**Background**

We sell ready-built aircraft from a catalogue to surveyors, university labs and experienced pilots. They ask for a long-range quadcopter, flown through its own camera, on 10-inch propellers. It is to map and cruise a long way out, and carry an instrument or a small load. We expect to sell 2,000 a year. It is a middle-priced product: cost matters, but less than reliability far from the pilot.

**Goals**

- Carry 3 kg strapped under the centre, with a take-off mass of 6 kg.
- At 6 kg, give 1.2 times the take-off weight in thrust continuously, and twice the weight for 10 s.
- Hover for 20 minutes without payload on a 1.5 kg pack.
- Let the pilot set the camera by hand from level to 35 degrees up; it must stay there in flight.
- Hold picture and control at 10 km in open sight.
- Let a bent arm or a failed motor be changed in the field with hand keys and no soldering.

**Constraints**

- Mass without battery: 1,055 g.
- At most 800 mm from blade tip to blade tip, corner to corner.
- The customer supplies a six-cell lithium pack, 22.2 V nominal and 25.2 V full, with one or two pairs of leads ending in XT60 plugs. Two 20 mm straps hold it.
- Spare propellers with a 5 mm bore must fit.
- Circuit boards mount on the usual 30.5 mm square.
- Bought units to fit: a camera 19 mm wide with M2 side screws; a video transmitter of 49 x 27 x 11.5 mm with M3 holes on a 20 mm square; its antenna, 150 mm long, on an SMA connector; and a 915 MHz receiver with a dipole 142 mm across.
- Use is outdoors in dry weather, in summer heat, from grass and dusty ground.

The designer's answer:

**Where four 10-inch discs can sit**

Twice the take-off weight is 118 N, or 29 N a rotor. I design for 40 N each, so that a rotor can still correct attitude during a hard climb.

The discs mustn't overlap: in one plane the blades would strike each other, and at two heights one would work in another's wash, which costs endurance. Four 254 mm discs in a square need at least 359 mm between diagonal motors. The 800 mm limit allows 546 mm, but longer arms cost mass and stiffness. I settle on 438 mm and then choose the angle. A square X puts the front discs into the picture from about 26 degrees off straight ahead. A slightly wide X, with motors 322 mm apart across and 296 mm along, moves that to 31 degrees. It still leaves 42 mm between front and rear discs, so I take the wide one.

**Arms that come off**

One X-shaped plate would be the simplest frame, but one bent arm would scrap it. I use four separate arms, clamped at their roots between two 3 mm plates.

The plates' edge lies 159 mm from the motor axis, so 40 N gives 6.4 N m there. The arm is 18.4 mm wide and 6 mm thick at that place: 6,360 / (18.4 x 36 / 6) = 58 MPa, and 72 MPa across the arm screw's hole, 10 mm further in. That is little for 7075, which yields at about 500 MPa and has a fatigue strength of about 160. Stiffness decides instead. With a mean width of 15 mm the motor rises just under 3 mm at full thrust; a 4 mm arm would rise more than three times as far.

Carbon laminate would make an arm of about 37 g against 67 g, and on mass alone it wins. Our routing shop doesn't cut it, though. Aluminium also takes press nuts and spreads the speed controller's heat. I accept about 180 g over the whole frame and come back to it below.

The root joint carries 40 N x 219 mm / 9 mm = 0.97 kN of shear on each face, 9 mm being the distance between the plates' middles. Three M3 screws at 2 kN each hold 1.2 kN with a friction of 0.2. One of the three is a stack screw, and the root has an open notch for it. So an arm slides in until the notch seats, and slides out again without the boards coming off. The arm is symmetrical through its thickness, and one piece serves all four corners, two of them upside down.

The lower plate runs forward as the nose's floor and the deck plate runs aft. That gives the tilting camera 35 mm of height, and the rear bay 26 mm.

**Thrust, current and ten seconds**

The three-bladed propeller has about 150 mm of pitch over its outer half. I estimate 4.1 kgf for 0.72 N m at 14,400 rpm, to be tested on a stand. A direct-drive motor of 900 rpm/V needs 16 V of back EMF for that speed, which a 22.2 V pack leaves room for. It gives 0.0106 N m per ampere, so full thrust takes 68 A. The bought stator stands 72 A for short bursts, or about 0.77 N m.

The plugs set the continuous rating. A three-pole plug on each arm lets a motor be changed without solder, but it is sold as a 30 A part. At 34 A the pins carry 28 A rms and the motor gives 0.36 N m, half the full-thrust torque and so about half the thrust: 8.2 kgf from all four. The flight controller reads the current and falls back to this after 10 s. The battery then gives about 85 A. One XT60 is sold as a 60 A part, so I fit two side by side.

The propeller is clamped on 24 radial teeth in the bell top, so torque goes from rotor to hub without passing through the shaft. Thrust pulls the shaft upward; a screw and washer at its lower end pass it to the lower 685 bearing, which sits against a shoulder. Taking out that screw frees the rotor.

The speed controller's transistors are 40 V parts, against 25.2 V from a full pack. I estimate 18 W of loss at the continuous rating. If all of it spread over a 23 x 38 mm silicone pad into the deck, squeezed to 3.5 mm at 3 W/mK, the pad would drop 24 K. Only the lower transistors press into it, so the drop will be larger. Air through the body's open sides cools the board too, and its temperature is to be tested.

**Nose, top and tail**

The camera hangs between two 2 mm plates on its M2 side screws. A second pair of screws, 5.2 mm below the pivot, runs in arcs that end the travel at 0 and 40 degrees. Tightening the screws holds the setting by friction. A servo would add mass and a fault for something set on the ground.

The pack lies on top, leaving the underside for payload. Without payload, 160 N lifts about 2.7 kg, and a 1.45 kg pack presses down with 85 N; I take 90. For that, 2.5 mm phenolic laminate is enough: with all 90 N midway between standoffs 66 mm apart, where the windows leave 27 mm of width, it sees 90 x 66 / 4 / (27 x 2.5² / 6) = 53 MPa, and it breaks at 100 or more. It insulates round the battery plugs and weighs half of what aluminium would.

For range, both antennas go to the tail, out beyond the metal plates. The video antenna leans back 35 degrees and passes the rear discs with over 30 mm to spare. Its TPU holder gives way in a crash.

**How the pieces are made**

At 8,000 arms a year, routing from sheet suits the flat frame pieces; it asks for internal corners that a small cutter can reach. The camera plates, 4,000 alike, are stamped. Standoffs and motor parts are turned, with milling for the motor's foot and the bell's vents. Propellers and tail holder are injection moulded, which asks for draft and, in the holder, two side slides. The lead sleeves are cut from one extruded profile.

**Putting it together**

Motors are built first. The lower plate hangs under the deck on four loose stack screws; the arms slide in, their own screws follow, and the stack screws are tightened last. Then come motors, leads, thermal pad, boards, transmitter, nose, tail and top plate, with the propellers at the very end. To change an arm, I unplug and take off its motor, peel the taped leads and plug off the arm, remove two screws from below and loosen the stack screws.

**Against the brief**

- *10-inch propellers, 5 mm bore:* met; 254 mm on a 5 mm stud.
- *3 kg payload at 6 kg:* missed. The mass allows it: 1.27 + 1.5 + 3 = 5.77 kg, which leaves 0.23 kg. But the aircraft stands on its screw heads, 1.65 mm high, so it would land on a load slung underneath. Before release it needs landing legs taller than the load, on a stance wide enough not to tip; both are to be worked out, and whether the legs, and the satellite receiver and fuse named below, stay within that 0.23 kg is to be checked. The model doesn't have the legs yet.
- *1.2 times the weight continuously, twice for 10 s:* calculated at 1.37 and 2.7 with two pairs of battery leads; to be tested, with the plugs' warming.
- *20 minutes' hover:* about 375 W from 170 usable watt-hours gives 27 minutes; to be tested.
- *Camera 0 to 35 degrees:* range met, 0 to 40; its hold under vibration is to be tested. Tilted 30 degrees, the lens stands up to 8 mm out past its side plates, open to a crash; their front edges must be redrawn to reach beyond it.
- *10 km:* to be tested.
- *Mapping far out:* missed; the model has no satellite receiver to log positions or guide the aircraft home if the link fails. One must be added.
- *Field repair:* met; we supply spare motors with their plugs soldered on.
- *Mass 1,055 g:* missed. I estimate 1.27 kg with leads, and the aluminium frame accounts for most of the excess. Carbon laminate would still leave 1.27 - 0.18 = 1.09 kg, so before release I ask the buyer whether 1.27 kg and the mass of legs, satellite receiver and fuse may stand.
- *800 mm:* met, 692 mm.
- *Packs:* voltage met, 25.2 V on a 35 V capacitor; straps met, 20 mm in 25 mm waists. A pack with one pair of leads can't use the continuous rating. At 6 kg, even 1.2 times the weight takes about 85 x (7.2 / 8.2)^1.5 = 70 A through its 60 A plug: missed. So the flight controller limits thrust to hold the current at 60 A, without cutting the motors, unless it is set for two pairs; this is to be tested. At 60 A the rotors lift only 8.2 x (60 / 85)^(2/3) = 6.5 kg, and less as the pack empties, so one pair must have a load limit below 3 kg, set by that test; I ask the buyer by then whether 3 kg may be flown only on two pairs.
- *Bought units and board pattern:* met; 19 mm between the camera plates, transmitter holes on 20 mm in a 26 mm high bay, a 6.6 mm hole for the 6.35 mm SMA thread, a clip for the dipole, boards on 30.5 mm.
- *Dry weather, dust and heat:* the motors are open for cooling, with only bearing shields against dust; to be tested. Grass taller than 45 mm reaches the blades: missed, so the legs must lift them clear of it.
- *Cost:* not costed; pieces and assembly are still to be priced at 2,000 a year.

Two more weak spots. There is no fuse or switch: the radio disarms the rotors, and unplugging isolates the pack. Neither is quick enough in a short circuit, so a fuse that carries the ten-second current must be chosen and drawn in. And the root screws' 2 kN bears on only 10 mm² under a 5 mm standoff, about 200 MPa. That is why the standoffs' edges are broken by just 0.1 mm: a 0.3 mm chamfer would leave 7.2 mm² and about 280 MPa, which is 6061's yield. The screws will still settle a little, so after the first flights they must be tightened again, with fresh thread lock. A root slips at full thrust once its three screws together lose a fifth of their force, so the loss has to be measured before release.

design.py (build123d, millimetres) builds the pieces and their assembly, and ends with product, the parts list, where each made piece names the folder of its shop programs. Its other words: bodies: what moves as one, the first standing still; joins: how the copies of a body hold; joints: a tree, each at 0 in the pose drawn; holds_by: the pair that keeps a setting, or hand, or load; stops: copies that meet at the end of a range; cables: drawn only; order: each copy with the way it comes from, and how far; show: about six seconds of the product at work; carries: the load of its use; yearly: how many are made in a year; spec: the ratings, loads, sizes and flows of such a product; drives: what moves each axis; tools: tool points with their payload; balances: it walks, flies, swims or balances. Part 1 of 2:

FILE: design.py
"""Ten-inch long-range FPV quadcopter. x runs from nose to tail, y to its right side."""

from math import cos, degrees, hypot, radians, sin, tan

from build123d import *


WHEELBASE, DIAGONAL_ANGLE = 438, 47.4
MOTOR_X, MOTOR_Y = (WHEELBASE / 2 * f(radians(DIAGONAL_ANGLE)) for f in (cos, sin))
ARM_ANGLE = 48
ARM_T, PLATE_T, TOP_T, CHEEK_T, PAD_T = 6, 3, 2.5, 2, 2
EDGE_BREAK = 0.5
BAY_HEIGHT = 35
M3_HEAD = 1.65  # the aircraft stands on its button heads
M3, M5, M3_CLEAR, M25_CLEAR, M2_CLEAR = 3, 5, 3.2, 2.7, 2.2
M3_PILOT, TAP_DEPTH, PILOT_DEPTH = 2.5, 7, 8.5  # blind M3 holes
Z_LOWER = M3_HEAD
Z_ARM = Z_LOWER + PLATE_T
Z_MOTOR = Z_ARM + ARM_T
Z_DECK = Z_MOTOR + PLATE_T
Z_TOP = Z_ARM + BAY_HEIGHT
Z_PAD = Z_TOP + TOP_T

CORE_X, CORE_Y = 40, 23  # the block of arm roots between the two lower plates
ROOT_OUTER, ROOT_INNER = (10, CORE_Y), (CORE_X, 27)  # where an arm's edges leave it
ROOT_TIP = 7  # the roots butt on each other along the centre planes; their tips are cut back so far, as a mouth for the notch
ROOT_WINDOW = [(15, 3.5, 1.5), (36, 3.5, 1.5), (36, 9.5, 1.5), (20.5, 9.5, 1.5)]
EAR_Y, EAR_X, EAR_HEEL = 42.5, 42, 35.5
WAIST_R = 16  # of the two lower plates between front and rear arms, where they are bent most
NECK = (-14, 5.5)  # an arm's narrowest place, from the motor's axis
MOTOR_PAD = [(-7, 13.2, 4), (-1.5, 9, 2), (1.5, 9, 2), (6.5, 12.2, 4), (26, 4, 2.5)]  # x, y, corner radius
TIP_WINDOW = [(11.5, 4.8, 1.3), (21.5, 1.4, 1.3)]
MOTOR_PCD, SMALL_MOTOR_PCD, SHAFT_HOLE = 19, 16, 8
# Three screws clamp a root between the plates: the ear's, the standoff's, and the stack's, on which the root's notch slides home.
# At 2 kN each they hold 1.2 kN a face with a friction of 0.2, and full thrust asks 0.97
EAR_BOLT = (35, 35.5)
STACK_PITCH = 30.5
WAIST_Y = 19.5
NOSE = [(-102, 4.5, 2), (-111.3, 12.8, 2), (-110.7, 17.3, 2), (-102.5, 21.2, 3), (-67, 22, 2), (-64.5, WAIST_Y, 2)]
TAIL = [(64.5, WAIST_Y, 2), (67, 21.5, 2), (120, 19.3, 3), (135.7, 9.7, 4)]
TOP_WAIST = [(6.5, WAIST_Y, 2), (10, 23.5, 2), (37, 22.5, 2), (39.5, WAIST_Y, 2)]
TOP_WINDOWS = [[(-47, 2.4, 1.1), (-37, 11.3, 2), (6, 8, 2), (13, 2.4, 1.1)], [(34, 2.4, 1.1), (40, 7.8, 2), (84, 11, 2), (94, 2.4, 1.1)]]
WAIST_FLARE = 47
TIE_SLOT_X, TIE_SLOT_Y, TIE_SLOT_LENGTH, TIE_EYE_X, TIE_EYE_D = -91.5, 15.5, 12.5, -88, 3.5
SLOT_W = 2.2
SPARE_X, SPARE_PITCH = -62.5, 20  # holes for a 20 x 20 board in the nose bay
DECK_WINDOW = (77, 38, 11)  # middle, length, width: air for the transmitter
POST_D, POST_EDGE = 5, 0.1  # a larger chamfer would leave the root screws' clamping force too little to bear on
NOSE_POST, MID_POST, TAIL_POST = (-106.5, STACK_PITCH / 2), (33, STACK_PITCH / 2), (131.5, 7.5)
CLINCH_HOLE, CLINCH_D, CLINCH_H, CLINCH_SHANK = 4.2, 6.3, 1.5, 0.9
PINCH = 0.04  # camera plates and tail holder stand so much past each end of their standoffs, and the top plate's screws clamp them
PAD_OUTLINE = [(17.5, 0), (9, 9.3), (-29.5, 12.3), (-25, 17.3), (6, 17.3), (13, 10.8), (34, 10.8), (40, 17.3), (72, 17.3), (76, 13), (37, 9.5), (28, 0)]
PAD_WINDOW, PAD_CORNER = [(21.3, 2), (24.5, 2), (30.3, 7.6), (16, 7.6)], 0.8

# ---- Camera, 19 mm micro size
CAMERA_X, CAMERA_Z, CAMERA_TILT, CAMERA_RANGE = -112.5, 28, 30, (0, 40)
CAMERA_LOCK, CAMERA_THREAD, CAMERA_SCREW = 5.2, 4, 5  # a second screw, so far under the pivot, runs in an arc
M2_WASHER_T, M3_WASHER_T = 0.3, 0.5  # under the camera screws and the shaft screws
CAMERA_W, CAMERA_BACK, CAMERA_FRONT, LENS_D, LENS_END = 19, 7, 5, 15.5, 17.5
CAMERA_SEAM, LOCK_RING_D, LOCK_RING_H, LOCK_RING_FLUTES = -4, 14.4, 3, 16
TAB_X, TAB_W, TAB_PLAY, TAB_RELIEF, TAB_CORNER = -97, 8, 0.1, 1.6, 1
CHEEK_REAR, CHEEK_WAIST, CHEEK_FOOT, CHEEK_HEAD = -88.5, -98.5, Z_ARM - PINCH, Z_TOP + PINCH
CHEEK_NOSE = [(-119.5, CHEEK_FOOT, 3), (-134, 25, 3), (-113, 42.3, 1.5), (-110.2, CHEEK_HEAD, 1.1)]
CHEEK_BACK = [(CHEEK_REAR, CHEEK_HEAD, 1), (CHEEK_REAR, 36.5, 1), (CHEEK_WAIST, 27, 4), (CHEEK_WAIST, 19, 4), (CHEEK_REAR, 7.5, 1), (CHEEK_REAR, CHEEK_FOOT, 1)]
CHEEK_WINDOWS, CHEEK_CORNER = [[(-127.5, 19.7), (-119.5, 10), (-107, 19.7)], [(-121.5, 31.3), (-114.3, 36.6), (-94, 36.6), (-102, 31.3)]], 1.1
CHEEK_SLOT = (-123.5, 24.3, 9)  # middle and length

# ---- Motor 3214, 900 KV, 12 slots and 14 poles; heights from its mounting face
BELL_D, RING_BORE, RING_Z, BELL_Z, SEAT_Z, SEAT_D = 39, 35.7, 10.5, 28.3, 33, 14
STATOR_D, STATOR_H, STATOR_Z, SLOTS, POLES, AIR_GAP = 32, 14, 12, 12, 14, 0.25
STATOR_TOP = STATOR_Z + STATOR_H
YOKE_D, TOOTH_W, TOOTH_TIP, SLOT_MOUTH, END_TURN = 17.4, 3, 1, 1.8, 2.3
MAGNET_W, GLUE = 5.8, 0.02
POCKET_W, POCKET_DEPTH = MAGNET_W + 0.1, 2.5  # the bell's spigot is castellated, and spaces the magnets
SPIGOT_Z = STATOR_TOP - POCKET_DEPTH
FOOT_H, LOBE_D, NECK_D, TUBE_D, TUBE_BORE = 4.5, 7, 15, 13.5, 10
BEARING_BORE, BEARING_D, BEARING_W, INNER_RING_D = 5, 11, 5, 6.9  # bearing 685ZZ
LOWER_BEARING_Z, TUBE_TOP = 2, 26.5
BEARING_PRESS, JOURNAL_PLAY = 0.014, 0.006  # N7 seats, still tight when hot, and a g5 journal, so that the rotor slides out
END_PLAY = 0.1  # the shaft screw tightens on the shaft, never on the balls
UPPER_BEARING_Z, SHAFT_END = TUBE_TOP - BEARING_W, LOWER_BEARING_Z - END_PLAY
COLLAR_D, COLLAR_H, HUB_BORE, HUB_PRESS, BELL_HUB_D = 6.8, 1, 5.5, 0.012, 10  # a light press, for 7075 cracks under lasting tension
BELL_HUB_Z = TUBE_TOP + COLLAR_H
SHAFT_TOP, SHAFT_THREAD, SHAFT_CENTRE = 52, 15, 2  # the thread runs right through the nut's nylon ring, and clamps hubs from 5 mm
BELL_RIM, BELL_CROWN, BELL_ROOF, SPIGOT_BORE = 30.3, 31.2, 29, 33.3
RIM_CHAMFER, LEAD_IN = 1.5, 0.3
SERRATIONS, SERRATION_DEPTH, SEAT_RELIEF, RELIEF_DEPTH = 24, 0.4, 8, 0.5  # the seat's teeth bite into the propeller's hub
VENTS, VENT_R, VENT_D, VENT_LIMIT, VENT_CORNER, SPOKE_HOLE_R, SPOKE_HOLE_D = 6, 14.7, 11.6, 16.6, 1.6, 9.5, 2.5
BELL_PHASE = 48

# ---- Propeller 10 x 6, three blades: about 4.1 kgf for 0.72 N m at 14,400 rpm; heights from its seat
PROP_HUB_D, PROP_HUB_H, PROP_BORE, PROP_PARTING, DRAFT, BORE_DRAFT = 17, 11, 5.05, 6, 1, 0.6
CORE_PINS, CORE_PIN_R, CORE_PIN_D, CORE_PIN_DEPTH = 6, 5.5, 3, 8.5
PROP_D, TIP_R, BLADES, CAMBER, TRAILING_EDGE, ROOT_FILLET = 254, 5.2, 3, 0.035, 0.65, 0.5
BLADE = [  # radius; leading edge y, z; trailing edge y, z; thickness. Drawn for the clockwise hand
    (3, -4, 8.5, 4, 2.2, 3.4),
    (15.5, -7.2, 9.3, 6.6, 1.7, 3.1),
    (28, -9.4, 10.1, 9.3, 1.4, 2.7),
    (40.5, -10.5, 10.5, 9.9, 1.7, 2.4),
    (53, -11, 10.5, 8.9, 2.5, 2.1),
    (65.5, -11.1, 10.1, 7.7, 3.4, 1.9),
    (78, -10.7, 9.5, 6.5, 4.1, 1.7),
    (90.5, -9.8, 8.8, 5.4, 4.7, 1.5),
    (103, -8.3, 8.2, 4.5, 5.2, 1.35),
    (115.5, -6.2, 7.7, 3.8, 5.6, 1.2),
    (128, -3.4, 7.3, 3.1, 6.1, 1.1),
]
NUT_FLATS, NUT_H, NUT_FLANGE = 8, 7, 11.8  # DIN 6926 M5
ROTORS = [  # name, side of x, side of y, blade angle
    ("rear right", 1, 1, 37), ("front right", -1, 1, 22.5), ("rear left", 1, -1, -37), ("front left", -1, -1, -22.5)]

# ---- Leads along the arms; places from the motor's axis
LEAD_D, LEAD_PITCH = 2.8, 3.2
PLUG_X, PLUG_W, PLUG_H, PLUG_HALF, PLUG_COVER = -124, 11.5, 5.5, 6.3, 5.3  # MR30
PLUG_GROOVE = 4.8  # from its middle
SLEEVE_X, SLEEVE_LENGTH, SLEEVE_WALL, SLEEVE_BORE, SLEEVE_NECK = -109, 76, 0.8, 3, 1.6
LEAD_Z = PLUG_H / 2  # over the arm, in sleeve and plug alike

# ---- Board stack, 30.5 mm pattern
BOARD_T, BOARD_HOLE, BOARD_CORNER = 1.6, 4, 3
ESC_L, ESC_W, ESC_TONGUE, ESC_TONGUE_W, ESC_SLIT = 46, 46, 5.5, 20, 1.4
FC_SIDE, USB_X = 39, 6
GROMMET_D, GROMMET_FLANGE = 6.4, 3
GROMMET_H = 2 * GROMMET_FLANGE + BOARD_T
Z_STACK = Z_DECK + CLINCH_H
Z_ESC = Z_STACK + GROMMET_FLANGE
Z_FC = Z_ESC + GROMMET_H
PHASE_PITCH, PHASE_Y, PHASE_HOLE = 5.9, 21.1, 1.8  # three pads a motor, along the sides
BATTERY_PAD_X, BATTERY_PAD_Y, BATTERY_HOLE, BATTERY_LEAD_D = 25.4, (3.2, 7.4), 2.8, 4
GAP_PAD_L, GAP_PAD_W, GAP_PAD_T = 23, 38, 4  # the low sides' transistors press 0.5 into it
SOCKET_PITCH, SOCKET_AXIS, SOCKET_DEPTH = 1, 1.5, 2  # JST SH
CAMERA_SOCKET_Y, VIDEO_SOCKET_Y, RADIO_SOCKET_Y = -5, -7, 5
CAPACITOR_D, CAPACITOR_L, CAPACITOR_PITCH = 12.5, 20, 5
CAPACITOR_X, CAPACITOR_Z = ESC_L / 2 + ESC_TONGUE + 1, Z_DECK + CAPACITOR_D / 2  # its foot, right behind the battery pads

# ---- Battery plugs, XT60 panel type: 15.7 x 8.1 shroud, square at the plus end and chamfered at the minus end, pins 7.2 apart
XT60_X, XT60_Y, XT60_L, XT60_W, XT60_PITCH, XT60_SCREWS, XT60_KEY = 111, 7.7, 15.7, 8.1, 7.2, 21, 2.6
XT60_FLANGE, XT60_BODY, XT60_FLOOR, XT60_CUP, XT60_PLAY = 3, 8, 5.5, 12.5, 0.3  # under the plate

# ---- Video transmitter, on the 20 x 20 pattern; places from its middle, with the fan ahead and the outlet aft
VTX_X, VTX_L, VTX_W, VTX_H, VTX_CORNER, VTX_BEVEL = 75, 49, 27, 11.5, 2.2, 1
VTX_PITCH, VTX_THREAD = 20, 6
SINK_X, SINK_L, SINK_H, SINK_SLOTS, SINK_PITCH, SINK_SLOT_W, SINK_SLOT_H = -4.5, 26, 7, 5, 5, 2, 4.8
FAN_X, FAN_BOSS_D, FAN_D, FAN_HUB_D, FAN_SPOKE, FAN_DEPTH = -10.7, 20.5, 15, 8, 3, 3.5
RIB_PITCH, GROOVE_W, GROOVE_DEPTH = 2.8, 1.2, 0.6
VTX_GROOVES = [[(-3.5, 9.5), (8.5, 9.5), (12.5, 14)], [(25, 8), (11, 8), (16, 14)], [(-25, 8.4), (-17, 8.4)]]  # round the pads at its sides
VTX_NOTCHES = [(-12.8, 1.6), (-9.3, 1.6)]  # place and width
OUTLET_L, OUTLET_W, OUTLET_FINS, OUTLET_FIN_T, OUTLET_Z = 4, 12.4, 5, 1, 4

# ---- Receiver, antennas and tail holder; u runs backward across the video antenna and w along it
RECEIVER_X, RECEIVER_SIZE = 113, (18, 11, 4)
SMA_X, SMA_Z, SMA_LEAN = 163.8, 28.5, 35
SMA_D, SMA_PITCH, SMA_FLATS, SMA_HOLE, SMA_NUT_H, SMA_STUD = 6.35, 0.7, 8, 6.6, 1.8, 7  # SMA, 1/4-36 UNS
ANTENNA_NUT_H = 7
ANTENNA = [(2.75, 0), (2.75, 12), (2.1, 12.3), (2.1, 20), (1.6, 20.3), (1.6, 125.5), (3, 125.8), (3.2, 127.5), (6.6, 129.7), (6.6, 142), (5.6, 143)]
DIPOLE_U, DIPOLE_W, DIPOLE_SPAN, DIPOLE_BODY, DIPOLE_D, DIPOLE_TIP = -4, -20, 142, 34, 5.5, 20
HOLDER_W, HOLDER_WALL, HOLDER_SLEEVE, HOLDER_PARTING = 26, 3, 9, 18  # the sleeves are widest at the mould's parting, so high over the deck
SLEEVE_MOUTH, SLEEVE_WAIST = POST_D + 0.3, POST_D - 0.2  # their bores narrow from both ends and grip the standoffs
WEB_T, WEB_H = 2.5, 6  # between the sleeves; the antennas' leads pass above and below it
FLARE_X, FLARE_R, FLARE_ANGLE = 12, 18, 35  # the cheeks curve out of the sleeves, and run straight from so far behind them
HOOD_FRONT, HOOD_BACK, HOOD_DEPTH, HOOD_CORNER = -21, -13, 9.5, 4.5
HOOD_WALL = 3.3  # the hood is hollow underneath
HOLDER_SIDE = [  # u, w, corner radius: the upright, the dipole's jaws, the arm, and the slot up behind the hood
    (2.5, 0, 2.5), (2.5, -16.2, 1), (-1, -17.8, 0.5), (-1, -25, 0.8), (-36, -25, 1), (-36, -14.5, 1), (-8.5, -14.5, 2),
    (-8.5, -HOLDER_WALL, 2), (HOOD_BACK, -HOLDER_WALL, 2), (HOOD_BACK, -7, 0.5), (-16, -7, 0.5), (-16, 0, 0.5)]
HOLDER_LATTICE = [(-2.7, -9, 6.6, 11), (-11.7, -19.8, 6.6, 6)]  # middle and size of each window, which a slanted bar crosses
LATTICE_BAR, LATTICE_CORNER = 1.6, 0.4
SMA_BOSS_D, SMA_HOLE_CORNER = 13.6, 2  # the jack's hole has straight sides, on which the mould's halves meet
JAW_GAP, JAW_L, JAW_T, JAW_H = SMA_FLATS + 0.2, 6.5, 2, 2.4  # two ribs under the roof keep the jack's hexagon from turning
CLIP_SEAT, CLIP_MOUTH = 5, 4.4  # they squeeze the dipole's soft body

UP = (Align.CENTER, Align.CENTER, Align.MIN)
DOWN = (Align.CENTER, Align.CENTER, Align.MAX)
ARM_PLACE = Location((MOTOR_X, MOTOR_Y, 0), ARM_ANGLE)
SMA_PLACE = Pos(SMA_X, 0, SMA_Z) * Rot(0, SMA_LEAN, 0)
HOLDER_PLACE = Pos(TAIL_POST[0], 0, Z_DECK)
HOLDER_ROOF = Plane(HOLDER_PLACE.inverse() * SMA_PLACE)  # u and y
HOLDER_PROFILE = Plane(HOLDER_ROOF.origin, HOLDER_ROOF.x_dir, (0, -1, 0))  # u and w


def pair(x, y):
    return [(x, y), (x, -y)]


def four(x, y):
    return pair(x, y) + pair(-x, y)


def both_sides(half):
    """A closed row of corners from those on the +y side."""
    return [*half, *((x, -y, *r) for x, y, *r in reversed(half) if y)]


def fore(corners):
    """The same corners ahead of the centre."""
    return [(-x, y, r) for x, y, r in reversed(corners)]


def rounded(corners, radius=None):
    """A face from corners (x, y, corner radius), or (x, y) with one radius for all."""
    with BuildSketch(mode=Mode.PRIVATE) as face:
        with BuildLine():
            FilletPolyline(*(c[:2] for c in corners), radius=[radius or c[2] for c in corners], close=True)
        make_face()
    return face.sketch if face.face().normal_at().Z > 0 else Sketch([-face.face()])


def section(points):
    """Half of a turned piece, from (radius, z) corners, standing on the xz plane."""
    with BuildSketch(Plane.XZ, mode=Mode.PRIVATE) as half:
        Polygon(*points, align=None)
    return half.sketch


def on_arm(x, y):
    """A point of the frame, seen from the rear right motor along its arm."""
    return tuple((ARM_PLACE.inverse() * Pos(x, y)).position)[:2]


def arm_edge(root, side, y):
    """Where the rear right arm's outer (1) or inner (-1) edge crosses y."""
    neck = (ARM_PLACE * Pos(NECK[0], side * NECK[1])).position
    return root[0] + (neck.X - root[0]) * (y - root[1]) / (neck.Y - root[1]), y


EAR = [(*ROOT_OUTER, WAIST_R), (*arm_edge(ROOT_OUTER, 1, EAR_Y), 2), (EAR_X, EAR_Y, 2), (*arm_edge(ROOT_INNER, -1, EAR_HEEL), 2), (*ROOT_INNER, 2)]
ARM_SCREWS, MID_POSTS = four(*EAR_BOLT), four(*MID_POST)
ROOT_HOLES = [on_arm(*p) for p in (EAR_BOLT, MID_POST)]
STACK_SCREWS = four(STACK_PITCH / 2, STACK_PITCH / 2)
VTX_HOLES = [(SINK_X + x, y) for x, y in four(VTX_PITCH / 2, VTX_PITCH / 2)]
VTX_SCREWS = [(VTX_X + x, y) for x, y in VTX_HOLES]
XT60_HOLES = [p for side in (-1, 1) for p in pair(XT60_X + side * XT60_SCREWS / 2, XT60_Y)]
CHEEK_Y = (CAMERA_W + CHEEK_T) / 2
CAMERA_HOLES = [Location((x, side * CAMERA_W / 2, 0), (-90 * side, 0, 0)) for side in (1, -1) for x in (0, -CAMERA_LOCK)]


def nose_slots():
    """Slots for the camera plates' tabs and for cable ties, alike in the lower and the top plate."""
    with BuildSketch(mode=Mode.PRIVATE) as slots:
        with Locations(*pair(TAB_X, CHEEK_Y)):
            Rectangle(TAB_W + TAB_PLAY, CHEEK_T + TAB_PLAY)
            with GridLocations(TAB_W + TAB_PLAY - TAB_RELIEF, CHEEK_T + TAB_PLAY, 2, 2):
                Circle(TAB_RELIEF / 2)  # reliefs, so that the ends are flat and bear on the tab
        with Locations(*pair(TIE_SLOT_X, TIE_SLOT_Y)):
            SlotOverall(TIE_SLOT_LENGTH, SLOT_W)
        with Locations(*pair(TIE_EYE_X, TIE_SLOT_Y)):
            Circle(TIE_EYE_D / 2)
    return slots.sketch


def arm_sketch():
    with BuildSketch(mode=Mode.PRIVATE) as outline:
        pad = both_sides([(*NECK, 4), *MOTOR_PAD])
        root = [(ROOT_INNER, 2), ((CORE_X, 0), 2), ((ROOT_TIP, 0), 1), ((0, ROOT_TIP), 1), ((0, CORE_Y), 1), (ROOT_OUTER, 2)]
        add(rounded(pad + [(*on_arm(*p), r) for p, r in root]))
        x, y = on_arm(*STACK_SCREWS[0])
        SlotCenterPoint((x - CORE_Y, y), (x, y), M3_CLEAR, mode=Mode.SUBTRACT)
        fillet([v for v in outline.vertices() if v.X < x - 1 and abs(abs(v.Y - y) - M3_CLEAR / 2) < 0.01], 1.5)
        add(rounded([(*on_arm(x, y), r) for x, y, r in ROOT_WINDOW]), mode=Mode.SUBTRACT)
        add(rounded(both_sides(TIP_WINDOW)), mode=Mode.SUBTRACT)
        Circle(SHAFT_HOLE / 2, mode=Mode.SUBTRACT)
        with PolarLocations((MOTOR_PCD + SMALL_MOTOR_PCD) / 4, 4, 45):
            SlotCenterToCenter((MOTOR_PCD - SMALL_MOTOR_PCD) / 2, M3_CLEAR, mode=Mode.SUBTRACT)
        with Locations(*ROOT_HOLES):
            Circle(M3_CLEAR / 2, mode=Mode.SUBTRACT)
    return outline.sketch


def make_arm():
    """One piece for all four corners: two of them lie upside down."""
    with BuildPart() as arm:
        extrude(arm_sketch(), ARM_T / 2, both=True)
        faces = arm.faces().filter_by(Plane.XY)
        chamfer([edge for face in faces for wire in (face.outer_wire(), face.inner_wires().sort_by(Axis.X)[-1]) for edge in wire.edges()], EDGE_BREAK)
        chamfer(arm.edges().filter_by(lambda e: e.is_closed and e.radius < M3), LEAD_IN)
    return arm.part


def lower_plate_sketch():
    with BuildSketch(mode=Mode.PRIVATE) as outline:
        add(rounded(both_sides([*NOSE, (-WAIST_FLARE, WAIST_Y, 2), *fore(EAR), *EAR])))
        add(nose_slots(), mode=Mode.SUBTRACT)
        with Locations(*ARM_SCREWS, *MID_POSTS, *STACK_SCREWS, *pair(*NOSE_POST)):
            Circle(M3_CLEAR / 2, mode=Mode.SUBTRACT)
        with Locations((SPARE_X, 0)), GridLocations(SPARE_PITCH, SPARE_PITCH, 2, 2):
            Circle(M2_CLEAR / 2, mode=Mode.SUBTRACT)
    return outline.sketch


def make_lower_plate():
    with BuildPart() as plate:
        extrude(lower_plate_sketch(), PLATE_T)
        chamfer(plate.faces().sort_by(Axis.Z)[-1].outer_wire().edges(), EDGE_BREAK)
    return plate.part


def deck_sketch():
    with BuildSketch(mode=Mode.PRIVATE) as outline:
        add(rounded(both_sides([*fore(EAR), *EAR, (WAIST_FLARE, WAIST_Y, 2), *TAIL])))
        with Locations((DECK_WINDOW[0], 0)):
            RectangleRounded(*DECK_WINDOW[1:], 3, mode=Mode.SUBTRACT)
        with Locations(*ARM_SCREWS, *STACK_SCREWS):
            Circle(CLINCH_HOLE / 2, mode=Mode.SUBTRACT)
        with Locations(*MID_POSTS, *pair(*TAIL_POST), *VTX_SCREWS):
            Circle(M3_CLEAR / 2, mode=Mode.SUBTRACT)
    return outline.sketch


def make_deck_plate():
    """Clamps the arm roots from above and runs on as the floor of the rear bay. Its 6061 is soft enough to flow into the press nuts' undercuts."""
    with BuildPart() as plate:
        extrude(deck_sketch(), PLATE_T)
        chamfer(plate.faces().sort_by(Axis.Z)[-1].outer_wire().edges(), EDGE_BREAK)
    return plate.part


def plug_window():
    """Passes an XT60's shroud one way round: the cutter dips into the two square corners."""
    with BuildSketch(mode=Mode.PRIVATE) as window:
        Rectangle(XT60_L + XT60_PLAY, XT60_W + XT60_PLAY)
        fillet(window.vertices().group_by(Axis.X)[-1], XT60_KEY)
        with Locations(*pair(0.7 - (XT60_L + XT60_PLAY) / 2, (XT60_W + XT60_PLAY) / 2 - 0.7)):
            Circle(SLOT_W / 2)
    return window.sketch


def top_plate_sketch():
    with BuildSketch(mode=Mode.PRIVATE) as outline:
        add(rounded(both_sides([*NOSE, *fore(TOP_WAIST), *TOP_WAIST, *TAIL])))
        for window in TOP_WINDOWS:
            add(rounded(window), mode=Mode.SUBTRACT)
            add(rounded([(x, -y, r) for x, y, r in window]), mode=Mode.SUBTRACT)
        add(nose_slots(), mode=Mode.SUBTRACT)
        with Locations(*pair(XT60_X, XT60_Y)):
            add(plug_window(), mode=Mode.SUBTRACT)
        with Locations(*XT60_HOLES):
            Circle(M25_CLEAR / 2, mode=Mode.SUBTRACT)
        with Locations(*pair(*NOSE_POST), *MID_POSTS, *pair(*TAIL_POST)):
            Circle(M3_CLEAR / 2, mode=Mode.SUBTRACT)
    return outline.sketch


def make_top_plate():
    with BuildPart() as plate:
        extrude(top_plate_sketch(), TOP_T)
        chamfer(plate.faces().sort_by(Axis.Z)[-1].outer_wire().edges(), EDGE_BREAK)
    return plate.part


def cheek_outline():
    """Corners of a camera plate, with a tab into the top plate and one into the lower plate."""
    def tab(shoulder, tip, way):
        first, last = TAB_X - way * TAB_W / 2, TAB_X + way * TAB_W / 2
        return [(first, shoulder, 0), (first, tip, TAB_CORNER), (last, tip, TAB_CORNER), (last, shoulder, 0)]

    return [*CHEEK_NOSE, *tab(CHEEK_HEAD, Z_PAD, 1), *CHEEK_BACK, *tab(CHEEK_FOOT, Z_LOWER, -1)]


TAB_ROOTS = [(TAB_X + side * (TAB_W + SLOT_W) / 2, z) for side in (-1, 1) for z in (CHEEK_FOOT, CHEEK_HEAD)]
LOCK_PLAY = degrees((SLOT_W - 2) / 2 / CAMERA_LOCK)
LOCK_ARC = (270 - CAMERA_RANGE[1] + LOCK_PLAY, CAMERA_RANGE[1] - CAMERA_RANGE[0] - 2 * LOCK_PLAY)  # start and span


def camera_plate_sketch():
    """Drawn about the camera's pivot."""
    with BuildSketch(mode=Mode.PRIVATE) as outline:
        with Locations((-CAMERA_X, -CAMERA_Z)):
            add(rounded(cheek_outline()))
            for window in CHEEK_WINDOWS:
                add(rounded(window, CHEEK_CORNER), mode=Mode.SUBTRACT)
            with Locations(*TAB_ROOTS):
                Circle(SLOT_W / 2, mode=Mode.SUBTRACT)  # reliefs, so that the shoulders seat
            with Locations(CHEEK_SLOT[:2]):
                SlotOverall(CHEEK_SLOT[2], SLOT_W, mode=Mode.SUBTRACT)
        Circle(M2_CLEAR / 2, mode=Mode.SUBTRACT)
        with BuildLine(mode=Mode.PRIVATE) as swing:
            CenterArc((0, 0), CAMERA_LOCK, *LOCK_ARC)
        SlotArc(swing.edge(), SLOT_W, mode=Mode.SUBTRACT)
    return outline.sketch


def make_camera_plate():
    with BuildPart() as plate:
        extrude(camera_plate_sketch(), CHEEK_T / 2, both=True)
    return plate.part


def make_battery_pad():
    with BuildPart() as pad:
        with BuildSketch():
            add(rounded(both_sides(PAD_OUTLINE), PAD_CORNER))
            add(rounded(PAD_WINDOW, PAD_CORNER), mode=Mode.SUBTRACT)
            add(rounded([(x, -y) for x, y in PAD_WINDOW], PAD_CORNER), mode=Mode.SUBTRACT)
        extrude(amount=PAD_T)
    return pad.part


def blind_m3():
    """A tapped hole, upward from z = 0, with its pilot."""
    r, pilot = M3 / 2, M3_PILOT / 2
    with BuildPart(mode=Mode.PRIVATE) as hole:
        revolve(section([(0, 0), (r, 0), (r, TAP_DEPTH), (pilot, TAP_DEPTH), (pilot, PILOT_DEPTH), (0, PILOT_DEPTH + pilot * tan(radians(31)))]))
    return hole.part


def standoff(length):
    with BuildPart() as post:
        Cylinder(POST_D / 2, length, align=UP)
        chamfer(post.edges().filter_by(GeomType.CIRCLE), POST_EDGE)
        with Locations(Pos(), Location((0, 0, length), (180, 0, 0))):
            add(blind_m3(), mode=Mode.SUBTRACT)
    return post.part


def make_long_standoff():
    return standoff(BAY_HEIGHT)


def make_short_standoff():
    return standoff(Z_TOP - Z_DECK)


def holder_wall(face):
    """What lies between the right cheek's inner face, which is drafted downward, and an upright face at that y; both curve in to the sleeve."""
    inner = [(HOLDER_W / 2 - HOLDER_WALL + (HOLDER_PARTING - z) * tan(radians(DRAFT)), z) for z in (-BAY_HEIGHT, BAY_HEIGHT)]
    with BuildPart(mode=Mode.PRIVATE) as wall:
        with BuildSketch(Plane.YZ.offset(FLARE_X)) as cut:
            Polygon(*inner, (face, BAY_HEIGHT), (face, -BAY_HEIGHT), align=None)
        extrude(amount=BAY_HEIGHT, dir=(1, 0, 0))
        revolve(cut.sketch, Axis((FLARE_X, HOLDER_W / 2 - FLARE_R, 0), (0, 0, 1)), FLARE_ANGLE)
    return wall.part


def holder_side_sketch():
    with BuildSketch(mode=Mode.PRIVATE) as side:
        add(rounded(HOLDER_SIDE))
        for u, w, a, b in HOLDER_LATTICE:
            with BuildSketch(mode=Mode.PRIVATE) as panes:
                Rectangle(a, b)
                SlotCenterPoint((0, 0), (a, b), LATTICE_BAR, mode=Mode.SUBTRACT)
                fillet(panes.vertices(), LATTICE_CORNER)
            with Locations((u, w)):
                add(panes.sketch, mode=Mode.SUBTRACT)
        with Locations((DIPOLE_U, DIPOLE_W)):
            Circle(CLIP_SEAT / 2, mode=Mode.SUBTRACT)
            Rectangle(DIPOLE_D, CLIP_MOUTH, align=(Align.MIN, Align.CENTER), mode=Mode.SUBTRACT)
    return side.sketch


def hood_sketch(inset=0, back=HOOD_BACK):
    with BuildSketch(mode=Mode.PRIVATE) as hood:
        with Locations((back, 0)):
            Rectangle(back - HOOD_FRONT - inset, HOLDER_W - 2 * inset, align=(Align.MAX, Align.CENTER))
        fillet(hood.vertices().group_by(Axis.X)[0], HOOD_CORNER - inset)
    return hood.sketch


def make_tail_holder():
    """Soft, so that the antennas give way in a crash; it is pushed over the rear standoffs. Drawn about the middle between their feet."""
    r, top, slope = HOLDER_SLEEVE / 2, Z_TOP - Z_DECK + PINCH, tan(radians(DRAFT))
    with BuildPart(mode=Mode.PRIVATE) as sleeve:
        revolve(section([(0, -PINCH), (r - slope * HOLDER_PARTING, -PINCH), (r, HOLDER_PARTING), (r - slope * (top - HOLDER_PARTING), top), (0, top)]))
    with BuildPart(mode=Mode.PRIVATE) as bore:
        revolve(section([(0, -PINCH), (SLEEVE_MOUTH / 2, -PINCH), (SLEEVE_WAIST / 2, HOLDER_PARTING), (SLEEVE_MOUTH / 2, top), (0, top)]))
    with BuildPart(mode=Mode.PRIVATE) as hood:
        extrude(HOLDER_ROOF * hood_sketch(), -HOOD_DEPTH)
        with BuildSketch(HOLDER_ROOF):
            Rectangle(-HOOD_BACK, HOLDER_W, align=(Align.MAX, Align.CENTER))
            Circle(SMA_BOSS_D / 2)
            RectangleRounded(SMA_HOLE, SMA_HOLE, SMA_HOLE_CORNER, mode=Mode.SUBTRACT)
        extrude(amount=-HOLDER_WALL)
        extrude(HOLDER_ROOF.offset(-HOOD_DEPTH) * hood_sketch(HOOD_WALL, 0), HOOD_DEPTH - HOLDER_WALL, taper=2 * DRAFT, mode=Mode.SUBTRACT)
        with BuildSketch(HOLDER_PROFILE.offset(JAW_GAP / 2), HOLDER_PROFILE.offset(-JAW_GAP / 2 - JAW_T)):
            with Locations((0, -HOLDER_WALL)):
                Polygon((-JAW_L, 0), (JAW_H - JAW_L, -JAW_H), (JAW_H, -JAW_H), (JAW_H, 0), align=None)
        extrude(amount=JAW_T)
    with BuildPart() as holder:
        extrude(HOLDER_PROFILE * holder_side_sketch(), HOLDER_W, both=True)
        add(holder_wall(HOLDER_W / 2), mode=Mode.INTERSECT)
        mirror(about=Plane.XZ)
        add(hood.part)
        with Locations(*pair(0, TAIL_POST[1])):
            add(sleeve.part)
        with BuildSketch(Plane.XY.offset(HOLDER_PARTING)), Locations((-r, 0)):
            Rectangle(WEB_T, 2 * TAIL_POST[1] - 2, align=(Align.MIN, Align.CENTER))
        extrude(amount=-WEB_H, taper=DRAFT)
        with Locations(*pair(0, TAIL_POST[1])):
            add(bore.part, mode=Mode.SUBTRACT)
    return holder.part


# ---- Motor


def foot_sketch():
    with BuildSketch(mode=Mode.PRIVATE) as foot:
        Circle(NECK_D / 2 + 0.5)
        for angle in (45, -45):
            SlotCenterToCenter(MOTOR_PCD, LOBE_D, rotation=angle)
        fillet([v for v in foot.vertices() if abs(Vector(v).length - NECK_D / 2 - 0.5) < 0.01], 1.6)
    return foot.sketch


def base_profiles():
    """(radius, z) corners of the base: the tube from its top down, the upper seat, the lower seat."""
    neck, tube, seat, bore, c = NECK_D / 2, TUBE_D / 2 - GLUE, (BEARING_D - BEARING_PRESS) / 2, TUBE_BORE / 2, LEAD_IN
    shoulder = LOWER_BEARING_Z + BEARING_W
    return ([(tube - c, TUBE_TOP), (tube, TUBE_TOP - c), (tube, STATOR_Z), (neck, STATOR_Z), (neck, FOOT_H)],
            [(seat + c, TUBE_TOP), (seat, TUBE_TOP - c), (seat, UPPER_BEARING_Z), (bore, UPPER_BEARING_Z)],
            [(seat + c, 0), (seat, c), (seat, shoulder), (bore, shoulder)])


def make_motor_base():
    tube, upper, lower = base_profiles()
    with BuildPart() as base:
        extrude(foot_sketch(), FOOT_H)
        revolve(section([(0, TUBE_TOP), *tube, (0, FOOT_H)]))
        revolve(section([(0, TUBE_TOP), *upper, *reversed(lower), (0, 0)]), mode=Mode.SUBTRACT)
        with PolarLocations(MOTOR_PCD / 2, 4, 45):
            Cylinder(M3 / 2, FOOT_H, align=UP, mode=Mode.SUBTRACT)
    return base.part


def vent_sketch():
    with BuildSketch(mode=Mode.PRIVATE) as vent:
        with Locations((VENT_R, 0)):
            Circle(VENT_D / 2)
        Circle(VENT_LIMIT, mode=Mode.INTERSECT)
        fillet([v for v in vent.vertices() if abs(v.Y) > 1], VENT_CORNER)
    return vent.sketch


def bell_profiles():
    """(radius, z) corners of the bell top: the spigot from below, the crown from above."""
    rim, spigot, c = BELL_D / 2, RING_BORE / 2 - GLUE, LEAD_IN
    return ([(spigot - c, SPIGOT_Z), (spigot, SPIGOT_Z + c), (spigot, BELL_Z), (rim, BELL_Z)],
            [(SEAT_D / 2, SEAT_Z), (SEAT_D / 2, BELL_CROWN), (rim - RIM_CHAMFER, BELL_RIM), (rim, BELL_RIM - RIM_CHAMFER)])


def make_bell_top():
    inside, hub, bore, c = SPIGOT_BORE / 2, BELL_HUB_D / 2, HUB_BORE / 2, LEAD_IN
    spigot, crown = bell_profiles()
    flank, relief = POCKET_W / 2, SEAT_Z - RELIEF_DEPTH
    with BuildPart(mode=Mode.PRIVATE) as pocket:
        with BuildSketch(Plane.YZ.offset(hub)):
            Polygon((0, SPIGOT_Z), (flank + c, SPIGOT_Z), (flank, SPIGOT_Z + c), (flank, STATOR_TOP), (0, STATOR_TOP), align=None)
            mirror(about=Plane.YZ)
        extrude(amount=BELL_D / 2)
    with BuildPart(mode=Mode.PRIVATE) as groove:
        with BuildSketch(Plane.YZ.offset(SEAT_RELIEF / 2 - 0.2)):
            Polygon((0, SEAT_Z - SERRATION_DEPTH), (SERRATION_DEPTH, SEAT_Z), (-SERRATION_DEPTH, SEAT_Z), align=None)
        extrude(amount=SEAT_D / 2)
    with BuildPart() as bell:
        revolve(section([(bore, BELL_HUB_Z + c), (bore + c, BELL_HUB_Z), (hub, BELL_HUB_Z), (hub, BELL_ROOF), (inside, BELL_ROOF), (inside, SPIGOT_Z),
                         *spigot, *reversed(crown), (SEAT_RELIEF / 2, SEAT_Z), (SEAT_RELIEF / 2, relief), (bore, relief)]))
        with BuildSketch(Plane.XY.offset(BELL_ROOF)):
            with PolarLocations(0, VENTS):
                add(vent_sketch())
            with PolarLocations(SPOKE_HOLE_R, VENTS, 180 / VENTS):
                Circle(SPOKE_HOLE_D / 2)
        extrude(amount=SEAT_Z - BELL_ROOF, mode=Mode.SUBTRACT)
        with PolarLocations(0, POLES):
            add(pocket.part, mode=Mode.SUBTRACT)
        with PolarLocations(0, SERRATIONS):
            add(groove.part, mode=Mode.SUBTRACT)
    return bell.part


def make_rotor_ring():
    """The steel flux ring behind the magnets. The finished rotor is balanced to G6.3 with epoxy putty inside its skirt"""
    out, bore, c = BELL_D / 2, RING_BORE / 2, LEAD_IN
    with BuildPart() as ring:
        revolve(section([(bore, RING_Z), (out - c, RING_Z), (out, RING_Z + c), (out, BELL_Z), (bore + c, BELL_Z), (bore, BELL_Z - c)]))
    return ring.part


def shaft_profiles(stock=0):
    """(radius, z) corners from each end of the shaft to its collar, with stock on the ground faces."""
    journal, collar, seat, stud = (BEARING_BORE - JOURNAL_PLAY) / 2 + stock, COLLAR_D / 2, (HUB_BORE + HUB_PRESS) / 2 + stock, M5 / 2
    return ([(journal - LEAD_IN, SHAFT_END), (journal, SHAFT_END + LEAD_IN), (journal, TUBE_TOP), (collar, TUBE_TOP)],
            [(stud - 0.6, SHAFT_TOP), (stud, SHAFT_TOP - 0.6), (stud, SEAT_Z - 0.3), (seat, SEAT_Z - 1), (seat, BELL_HUB_Z), (collar, BELL_HUB_Z)])


def make_motor_shaft():
    lower, upper = shaft_profiles()
    with BuildPart() as shaft:
        revolve(section([(0, SHAFT_END), *lower, *reversed(upper), (SHAFT_CENTRE / 2, SHAFT_TOP), (0, SHAFT_TOP - SHAFT_CENTRE / 2 / tan(radians(30)))]))
        with Locations((0, 0, SHAFT_END)):
            add(blind_m3(), mode=Mode.SUBTRACT)
    return shaft.part


def make_magnet():
    with BuildPart() as magnet:
        with BuildSketch(Plane.XY.offset(STATOR_Z)):
            Circle(RING_BORE / 2 - GLUE)
            Circle(STATOR_D / 2 + AIR_GAP, mode=Mode.SUBTRACT)
            Rectangle(BELL_D, MAGNET_W, align=(Align.MIN, Align.CENTER), mode=Mode.INTERSECT)
        extrude(amount=STATOR_H)
    return magnet.part


def make_stator_core():
    with BuildPart() as core:
        with BuildSketch(Plane.XY.offset(STATOR_Z)):
            Circle(STATOR_D / 2)
            Circle(STATOR_D / 2 - TOOTH_TIP, mode=Mode.SUBTRACT)
            with PolarLocations(STATOR_D / 2, SLOTS, 180 / SLOTS):
                Rectangle(4 * TOOTH_TIP, SLOT_MOUTH, mode=Mode.SUBTRACT)
            with PolarLocations(0, SLOTS):
                Rectangle(STATOR_D / 2 - TOOTH_TIP / 2, TOOTH_W, align=(Align.MIN, Align.CENTER))
            Circle(YOKE_D / 2)
            Circle(TUBE_D / 2, mode=Mode.SUBTRACT)
        extrude(amount=STATOR_H)
    return core.part


def make_winding():
    """Twelve coils, and the ring of links between them under the yoke."""
    inner, outer = YOKE_D / 2 + 0.1, STATOR_D / 2 - TOOTH_TIP - 0.5
    with BuildPart(mode=Mode.PRIVATE) as coil:
        for r in (inner, outer):
            with BuildSketch(Plane.YZ.offset(r)), Locations((0, STATOR_Z + STATOR_H / 2)):
                RectangleRounded(2 * r * tan(radians(180 / SLOTS)) - 0.4, STATOR_H + 2 * END_TURN, 2)
        loft()
        with Locations((0, 0, STATOR_Z)):
            Box(STATOR_D, TOOTH_W, STATOR_H, align=UP, mode=Mode.SUBTRACT)
    with BuildPart() as winding:
        with PolarLocations(0, SLOTS):
            add(coil.part)
        revolve(section([(inner - 0.8, STATOR_Z - 0.2), (inner + 1, STATOR_Z - 0.2), (inner + 1, STATOR_Z - 1.6), (inner - 0.8, STATOR_Z - 1.6)]))
    return winding.part


def ring(bore, outside, height):
    with BuildPart() as part:
        Cylinder(outside / 2, height, align=UP)
        Cylinder(bore / 2, height, align=UP, mode=Mode.SUBTRACT)
    return part.part


def make_bearing_outer():
    with BuildPart() as outer:
        add(ring(INNER_RING_D + 0.1, BEARING_D, BEARING_W))
        with Locations((0, 0, 0), (0, 0, BEARING_W)):
            Cylinder(BEARING_D / 2 - 0.8, 0.6, mode=Mode.SUBTRACT)  # the shields lie back
    return outer.part


# ---- Propeller


def camber_line(station, t):
    """The point of a blade's mean line at t of the chord from its leading edge."""
    r, y0, z0, y1, z1, _ = station
    return Vector(r, y0 + (y1 - y0) * t, z0 + (z1 - z0) * t + 4 * CAMBER * (y1 - y0) * t * (1 - t))


def airfoil(station):
    def skin(t, side):
        half = station[5] * 1.3 * t ** 0.5 * (1 - t) + TRAILING_EDGE / 2 * t
        return camber_line(station, t) + Vector(0, 0, side * half)

    chord = [1, 0.8, 0.55, 0.3, 0.12, 0.03]
    points = [*(skin(t, 1) for t in chord), skin(0, 1), *(skin(t, -1) for t in reversed(chord))]
    return Face(Wire([Edge.make_spline(points, parameters=list(range(len(points)))), Edge.make_line(points[-1], points[0])]))


def make_clockwise_propeller():
    r, bore, slope = PROP_HUB_D / 2, PROP_BORE / 2, tan(radians(DRAFT))
    with BuildPart(mode=Mode.PRIVATE) as blade:
        loft([airfoil(station) for station in BLADE])
        with BuildSketch(), Locations((PROP_D / 2 - TIP_R, -0.3)):  # the round tip
            Rectangle(2 * TIP_R, 4 * TIP_R, align=(Align.MIN, Align.CENTER))
            Circle(TIP_R, mode=Mode.SUBTRACT)
        extrude(amount=PROP_HUB_H, mode=Mode.SUBTRACT)
    with BuildPart() as prop:
        revolve(section([(bore + PROP_HUB_H * tan(radians(BORE_DRAFT)), 0), (r - slope * PROP_PARTING, 0), (r, PROP_PARTING),
                         (r - slope * (PROP_HUB_H - PROP_PARTING), PROP_HUB_H), (bore, PROP_HUB_H)]))
        with PolarLocations(0, BLADES):
            add(blade.part)
        roots = prop.edges().filter_by(GeomType.BSPLINE).filter_by(lambda e: all(hypot((e @ t).X, (e @ t).Y) < r + 0.1 for t in (0, 1)))
        fillet(roots, ROOT_FILLET)
        with PolarLocations(CORE_PIN_R, CORE_PINS, 180 / CORE_PINS):
            Cone(CORE_PIN_D / 2, CORE_PIN_D / 2 - slope * CORE_PIN_DEPTH, CORE_PIN_DEPTH, align=UP, mode=Mode.SUBTRACT)
    return prop.part


def make_anticlockwise_propeller():
    with BuildPart() as prop:
        add(make_clockwise_propeller())
        mirror(about=Plane.XZ, mode=Mode.REPLACE)
    return prop.part


def make_propeller_nut():
    with BuildPart() as nut:
        with BuildSketch():
            RegularPolygon(NUT_FLATS / 2, 6, major_radius=False)
        extrude(amount=NUT_H - 2)
        revolve(section([(0, 0), (NUT_FLANGE / 2, 0), (NUT_FLANGE / 2, 1), (3.8, 2), (3.8, NUT_H - 0.7), (3.1, NUT_H), (0, NUT_H)]))
        Cylinder(M5 / 2, NUT_H, align=UP, mode=Mode.SUBTRACT)
    return nut.part


# ---- Electrics


def make_speed_controller():
    with BuildPart() as board:
        with BuildSketch():
            x, y, tongue, slit = ESC_L / 2, ESC_W / 2, ESC_TONGUE_W / 2, ESC_SLIT / 2
            add(rounded(both_sides([(-x, y, BOARD_CORNER), (x, y, BOARD_CORNER), (x, tongue, 1), (x + ESC_TONGUE, tongue, 1), (x + ESC_TONGUE, slit, 0.5), (x + 1, slit, 0.6)])))
            with Locations(*STACK_SCREWS):
                Circle(BOARD_HOLE / 2, mode=Mode.SUBTRACT)
            with GridLocations(PHASE_PITCH, 2 * PHASE_Y, 6, 2):
                Circle(PHASE_HOLE / 2, mode=Mode.SUBTRACT)
            with Locations(*(p for pad in BATTERY_PAD_Y for p in pair(BATTERY_PAD_X, pad))):
                Circle(BATTERY_HOLE / 2, mode=Mode.SUBTRACT)
        extrude(amount=BOARD_T)
    return board.part


def gap_pad_outline():
    x, y, tail, end = GAP_PAD_L / 2, GAP_PAD_W / 2, ESC_TONGUE_W / 2, ESC_L / 2 + ESC_TONGUE
    return both_sides([(-x, y), (x, y), (x, tail), (end, tail)])


def make_thermal_pad():
    """Leads the speed controller's heat into the deck, and keeps the battery pads off it."""
    with BuildPart() as pad:
        extrude(rounded(gap_pad_outline(), PAD_CORNER), GAP_PAD_T)
    return pad.part


def make_flight_controller():
    with BuildPart() as board:
        with BuildSketch():
            RectangleRounded(FC_SIDE, FC_SIDE, BOARD_CORNER)
            with Locations(*STACK_SCREWS):
                Circle(BOARD_HOLE / 2, mode=Mode.SUBTRACT)
        extrude(amount=BOARD_T)
    return board.part


def make_grommet():
    r, waist, low, high = GROMMET_D / 2, BOARD_HOLE / 2, GROMMET_FLANGE, GROMMET_FLANGE + BOARD_T
    with BuildPart() as grommet:
        revolve(section([(1.5, 0), (r - 0.5, 0), (r, 0.5), (r, low), (waist, low), (waist, high), (r, high), (r, GROMMET_H - 0.5), (r - 0.5, GROMMET_H), (1.5, GROMMET_H)]))
    return grommet.part


def make_capacitor():
    r = CAPACITOR_D / 2
    with BuildPart() as can:
        revolve(section([(0, 0.3), (r - 1.5, 0.3), (r - 1.5, 0), (r - 0.5, 0), (r, 0.5), (r, CAPACITOR_L - 3.5), (r - 0.6, CAPACITOR_L - 2.7), (r, CAPACITOR_L - 2),
                         (r, CAPACITOR_L - 0.5), (r - 0.5, CAPACITOR_L), (0, CAPACITOR_L)]))
    return can.part


def lead_plug(length, shrink, bore):
    """A body of the three-pole motor plug, along x from 0, about the leads' axis."""
    with BuildPart() as body:
        with BuildSketch(Plane.YZ):
            RectangleRounded(PLUG_W - shrink, PLUG_H - shrink, 1.8)
            with GridLocations(LEAD_PITCH, 0, 3, 1):
                Circle(bore / 2, mode=Mode.SUBTRACT)
        extrude(amount=length)
    return body.part


def make_motor_plug():
    with BuildPart() as plug:
        add(lead_plug(2 * PLUG_HALF, 0, 2))
        for x in (PLUG_HALF - PLUG_GROOVE, PLUG_HALF + PLUG_GROOVE):
            with BuildSketch(Plane.YZ.offset(x)):
                Rectangle(2 * PLUG_W, 2 * PLUG_H)
                RectangleRounded(PLUG_W - 0.4, PLUG_H - 0.4, 1.6, mode=Mode.SUBTRACT)
            extrude(amount=0.2, both=True, mode=Mode.SUBTRACT)
    return plug.part


def sleeve_sketch():
    """Three lobes; the bore follows them, so that the wall is nowhere thinner than at their crowns."""
    lobe = SLEEVE_BORE / 2 + SLEEVE_WALL
    with BuildSketch(mode=Mode.PRIVATE) as profile:
        with GridLocations(LEAD_PITCH, 0, 3, 1):
            Circle(lobe)
        Rectangle(2 * (LEAD_PITCH + lobe), LEAD_Z, align=DOWN[1:])
        fillet(profile.vertices().group_by(Axis.Y)[-1], SLEEVE_WALL)
        with GridLocations(LEAD_PITCH, 0, 3, 1):
            Circle(SLEEVE_BORE / 2, mode=Mode.SUBTRACT)
        Rectangle(2 * LEAD_PITCH, SLEEVE_NECK, mode=Mode.SUBTRACT)
    return profile.sketch


def make_lead_sleeve():
    """Guards the three leads from the blades; its flat back is taped to the arm."""
    with BuildPart() as sleeve:
        extrude(Plane.YZ * sleeve_sketch(), SLEEVE_LENGTH)
    return sleeve.part

def make_battery_plug():
    """z = 0 bears on the top plate's underside."""
    with BuildPart() as plug:
        with BuildSketch():
            SlotCenterToCenter(XT60_SCREWS - 2, XT60_W)
            with GridLocations(XT60_SCREWS, 0, 2, 1):
                Circle(1.25, mode=Mode.SUBTRACT)
        extrude(amount=-XT60_FLANGE)
        with BuildSketch(Plane.XY.offset(-XT60_BODY)) as shroud:
            Rectangle(XT60_L, XT60_W)
            chamfer(shroud.vertices().group_by(Axis.X)[-1], XT60_KEY)
            with GridLocations(XT60_PITCH, 0, 2, 1):
                Circle(1.75, mode=Mode.SUBTRACT)
        extrude(amount=XT60_BODY + TOP_T)
        with BuildSketch(Plane.XY.offset(-XT60_FLOOR)) as mouth:
            Rectangle(XT60_L - 1.6, XT60_W - 1.4)
            chamfer(mouth.vertices().group_by(Axis.X)[-1], XT60_KEY - 0.5)
        extrude(amount=XT60_FLOOR + TOP_T, mode=Mode.SUBTRACT)
        with GridLocations(XT60_PITCH, 0, 2, 1):
            Cylinder(1.75, XT60_BODY, align=DOWN, mode=Mode.SUBTRACT)
    return plug.part


def make_battery_pin():
    with BuildPart() as pin:
        revolve(section([(0, -XT60_CUP), (2.2, -XT60_CUP), (2.2, -XT60_BODY), (1.75, -XT60_BODY), (1.75, 0.8), (1.1, 1.5), (0, 1.5)]))
    return pin.part


def make_camera():
    """Looks along z; its side screws lie on y."""
    with BuildPart() as camera:
        with BuildSketch(Plane.XY.offset(-CAMERA_BACK)):
            RectangleRounded(CAMERA_W, CAMERA_W, 1.5)
        extrude(amount=CAMERA_BACK + 2.5)
        for z, side in ((2.5, CAMERA_W), (CAMERA_FRONT, CAMERA_W - 4)):
            with BuildSketch(Plane.XY.offset(z)):
                RectangleRounded(side, side, 1.5)
        loft()
        revolve(section([(8, CAMERA_FRONT), (13, 0), (13, CAMERA_FRONT)]), mode=Mode.SUBTRACT)  # facets at the corners
        with BuildSketch(Plane.XY.offset(CAMERA_SEAM)):  # the board's edge lies back between the case's halves
            Rectangle(2 * CAMERA_W, 2 * CAMERA_W)
            RectangleRounded(CAMERA_W - 0.6, CAMERA_W - 0.6, 1.2, mode=Mode.SUBTRACT)
        extrude(amount=-1, mode=Mode.SUBTRACT)
        with BuildSketch(Plane.XY.offset(CAMERA_FRONT)):  # lock ring
            Circle(LOCK_RING_D / 2)
            with PolarLocations(LOCK_RING_D / 2 + 0.3, LOCK_RING_FLUTES):
                Circle(0.8, mode=Mode.SUBTRACT)
        extrude(amount=LOCK_RING_H)
        revolve(section([(0, CAMERA_FRONT), (6, CAMERA_FRONT), (6, 10.5), (7, 11.5), (7, LENS_END - 3), (0, LENS_END - 3)]))  # M12 barrel
        with Locations(*CAMERA_HOLES):
            Cylinder(1, CAMERA_THREAD, align=DOWN, mode=Mode.SUBTRACT)
    return camera.part


def make_lens_bezel():
    r = LENS_D / 2
    with BuildPart() as bezel:
        revolve(section([(r - 1.8, LENS_END - 3), (r, LENS_END - 3), (r, LENS_END - 0.5), (r - 0.5, LENS_END), (r - 1.8, LENS_END)]))
    return bezel.part


def make_lens():
    r = LENS_D / 2 - 1.8
    with BuildPart() as lens:
        with BuildSketch(Plane.XZ):
            with BuildLine():
                Polyline((0, LENS_END + 0.5), (0, LENS_END - 3), (r, LENS_END - 3), (r, LENS_END - 0.7))
                TangentArc((0, LENS_END + 0.5), (r, LENS_END - 0.7), tangent=(1, 0))
            make_face()
        revolve()
    return lens.part


def make_transmitter_sink():
    """Let into the case from below; its fins run across."""
    with BuildPart() as sink:
        with Locations((SINK_X, 0)):
            Box(SINK_L, VTX_W, SINK_H, align=UP)
            with GridLocations(SINK_PITCH, 0, SINK_SLOTS - 2, 1):
                Box(SINK_SLOT_W, VTX_W, SINK_SLOT_H, align=UP, mode=Mode.SUBTRACT)
            with GridLocations(SINK_PITCH * (SINK_SLOTS - 1), VTX_W, 2, 2):  # shallow beside the screws
                Box(SINK_SLOT_W, 2, SINK_SLOT_H, align=UP, mode=Mode.SUBTRACT)
        with Locations(*VTX_HOLES):
            Cylinder(M3 / 2, VTX_THREAD, align=UP, mode=Mode.SUBTRACT)
    return sink.part


def make_transmitter_case():
    lid, end = Plane.XY.offset(VTX_H), VTX_L / 2
    with BuildPart() as case:
        with BuildSketch():
            RectangleRounded(VTX_L, VTX_W, VTX_CORNER)
        extrude(amount=VTX_H)
        chamfer(case.edges().group_by(Axis.Z)[-1], VTX_BEVEL)
        with Locations((SINK_X, 0)):
            Box(SINK_L, VTX_W, SINK_H, align=UP, mode=Mode.SUBTRACT)
        with Locations((end, 0, OUTLET_Z)):
            Box(2 * OUTLET_L, OUTLET_W, VTX_H, align=UP, mode=Mode.SUBTRACT)
        with BuildSketch(lid):  # grooves between the ribs, round the pads and round the fan's boss
            with GridLocations(0, RIB_PITCH, 1, OUTLET_FINS):
                Rectangle(VTX_L, GROOVE_W)
            for groove in VTX_GROOVES:
                for a, b in zip(groove, groove[1:]):
                    SlotCenterPoint((Vector(a) + Vector(b)) / 2, b, GROOVE_W)
            mirror(about=Plane.XZ)
            with Locations((FAN_X, 0)):
                Circle(FAN_BOSS_D / 2 + GROOVE_W / 2)
                Circle(FAN_BOSS_D / 2, mode=Mode.SUBTRACT)
        extrude(amount=-GROOVE_DEPTH, mode=Mode.SUBTRACT)
        with BuildSketch(lid), Locations((FAN_X, 0)):  # the fan's inlet, with three spokes
            Circle(FAN_D / 2)
            Circle(FAN_HUB_D / 2, mode=Mode.SUBTRACT)
            with PolarLocations(FAN_D / 2, 3):
                Rectangle(FAN_D, FAN_SPOKE, mode=Mode.SUBTRACT)
        extrude(amount=-FAN_DEPTH, mode=Mode.SUBTRACT)
        for x, width in VTX_NOTCHES:
            with Locations((x, 0, VTX_H)), GridLocations(0, VTX_W, 1, 2):
                Box(width, 3, FAN_DEPTH, align=DOWN, mode=Mode.SUBTRACT)
    return case.part


def make_transmitter_outlet():
    """The copper fins through which the fan's air leaves."""
    with BuildPart() as fins:
        with Locations((VTX_L / 2 - OUTLET_L / 2, 0, OUTLET_Z)):
            Box(OUTLET_L, OUTLET_W, OUTLET_FIN_T, align=UP)
            with GridLocations(0, RIB_PITCH, 1, OUTLET_FINS):
                Box(OUTLET_L, OUTLET_FIN_T, VTX_H - OUTLET_Z - GROOVE_DEPTH, align=UP)
    return fins.part


def make_receiver():
    with BuildPart() as receiver:
        Box(*RECEIVER_SIZE, align=UP)
        fillet(receiver.edges().filter_by(Axis.X), 1)
    return receiver.part


def hexagon(flats, height, bore):
    with BuildPart() as nut:
        with BuildSketch():
            RegularPolygon(flats / 2, 6, major_radius=False)
            Circle(bore / 2, mode=Mode.SUBTRACT)
        extrude(amount=height)
    return nut.part


def make_sma_jack():
    with BuildPart() as jack:
        with Locations((0, 0, -HOLDER_WALL - 2)):
            add(hexagon(SMA_FLATS, 2, 2))
        revolve(section([(0, -HOLDER_WALL - 5), (1.8, -HOLDER_WALL - 5), (1.8, -HOLDER_WALL), (SMA_D / 2, -HOLDER_WALL), (SMA_D / 2, SMA_STUD), (0, SMA_STUD)]))
    return jack.part


def make_antenna_nut():
    with BuildPart() as nut:
        add(hexagon(SMA_FLATS, ANTENNA_NUT_H, 1))
        Cylinder(SMA_D / 2, SMA_STUD - SMA_NUT_H - 0.2, align=UP, mode=Mode.SUBTRACT)
    return nut.part


def make_video_antenna():
    with BuildPart() as antenna:
        revolve(section([(0, 0), *ANTENNA, (0, ANTENNA[-1][1])]))
    return antenna.part


def make_dipole():
    body, tip, end = DIPOLE_BODY / 2, DIPOLE_SPAN / 2 - DIPOLE_TIP, DIPOLE_SPAN / 2
    half = [(DIPOLE_D / 2, body - 0.8), (DIPOLE_D / 2 - 0.8, body), (0.9, body), (0.9, tip), (1.6, tip), (1.6, end - 0.5), (1.1, end), (0, end)]
    with BuildPart() as dipole:
        revolve(section([*half, *((r, -z) for r, z in reversed(half))]))
    return dipole.part


# ---- Standard fasteners


def screw(d, length, head, key, socket):
    """head: its (radius, z) corners from the shank up; key and socket: the hexagon's flats and depth."""
    top = head[-1][1]
    with BuildPart() as part:
        revolve(section([(0, -length), (0.38 * d, -length), (d / 2, 0.12 * d - length), *head, (0, top)]))
        with BuildSketch(Plane.XY.offset(top)):
            RegularPolygon(key / 2, 6, major_radius=False)
        extrude(amount=-socket, mode=Mode.SUBTRACT)
    return part.part


def button_screw(d, length):
    r, k, key = {3: (2.85, M3_HEAD, 2), 2.5: (2.35, 1.4, 1.5)}[d]
    return screw(d, length, [(d / 2, 0), (r, 0), (r, 0.15 * k), (0.88 * r, 0.42 * k), (0.68 * r, 0.76 * k), (0.44 * r, k)], key, 0.65 * k)


def make_press_nut():
    with BuildPart() as nut:
        revolve(section([(1.5, -CLINCH_SHANK), (CLINCH_HOLE / 2, -CLINCH_SHANK), (CLINCH_HOLE / 2, 0), (CLINCH_D / 2, 0), (CLINCH_D / 2, CLINCH_H), (1.5, CLINCH_H)]))
    return nut.part


def make_stack_nut():
    with BuildPart() as nut:
        add(hexagon(5.5, 2.4, 3))
        revolve(section([(1.5, 2.4), (2.6, 2.4), (2.6, 3.5), (2.2, 4), (1.5, 4)]))
    return nut.part


# ---- Places
FLIP = Rot(180, 0, 0)
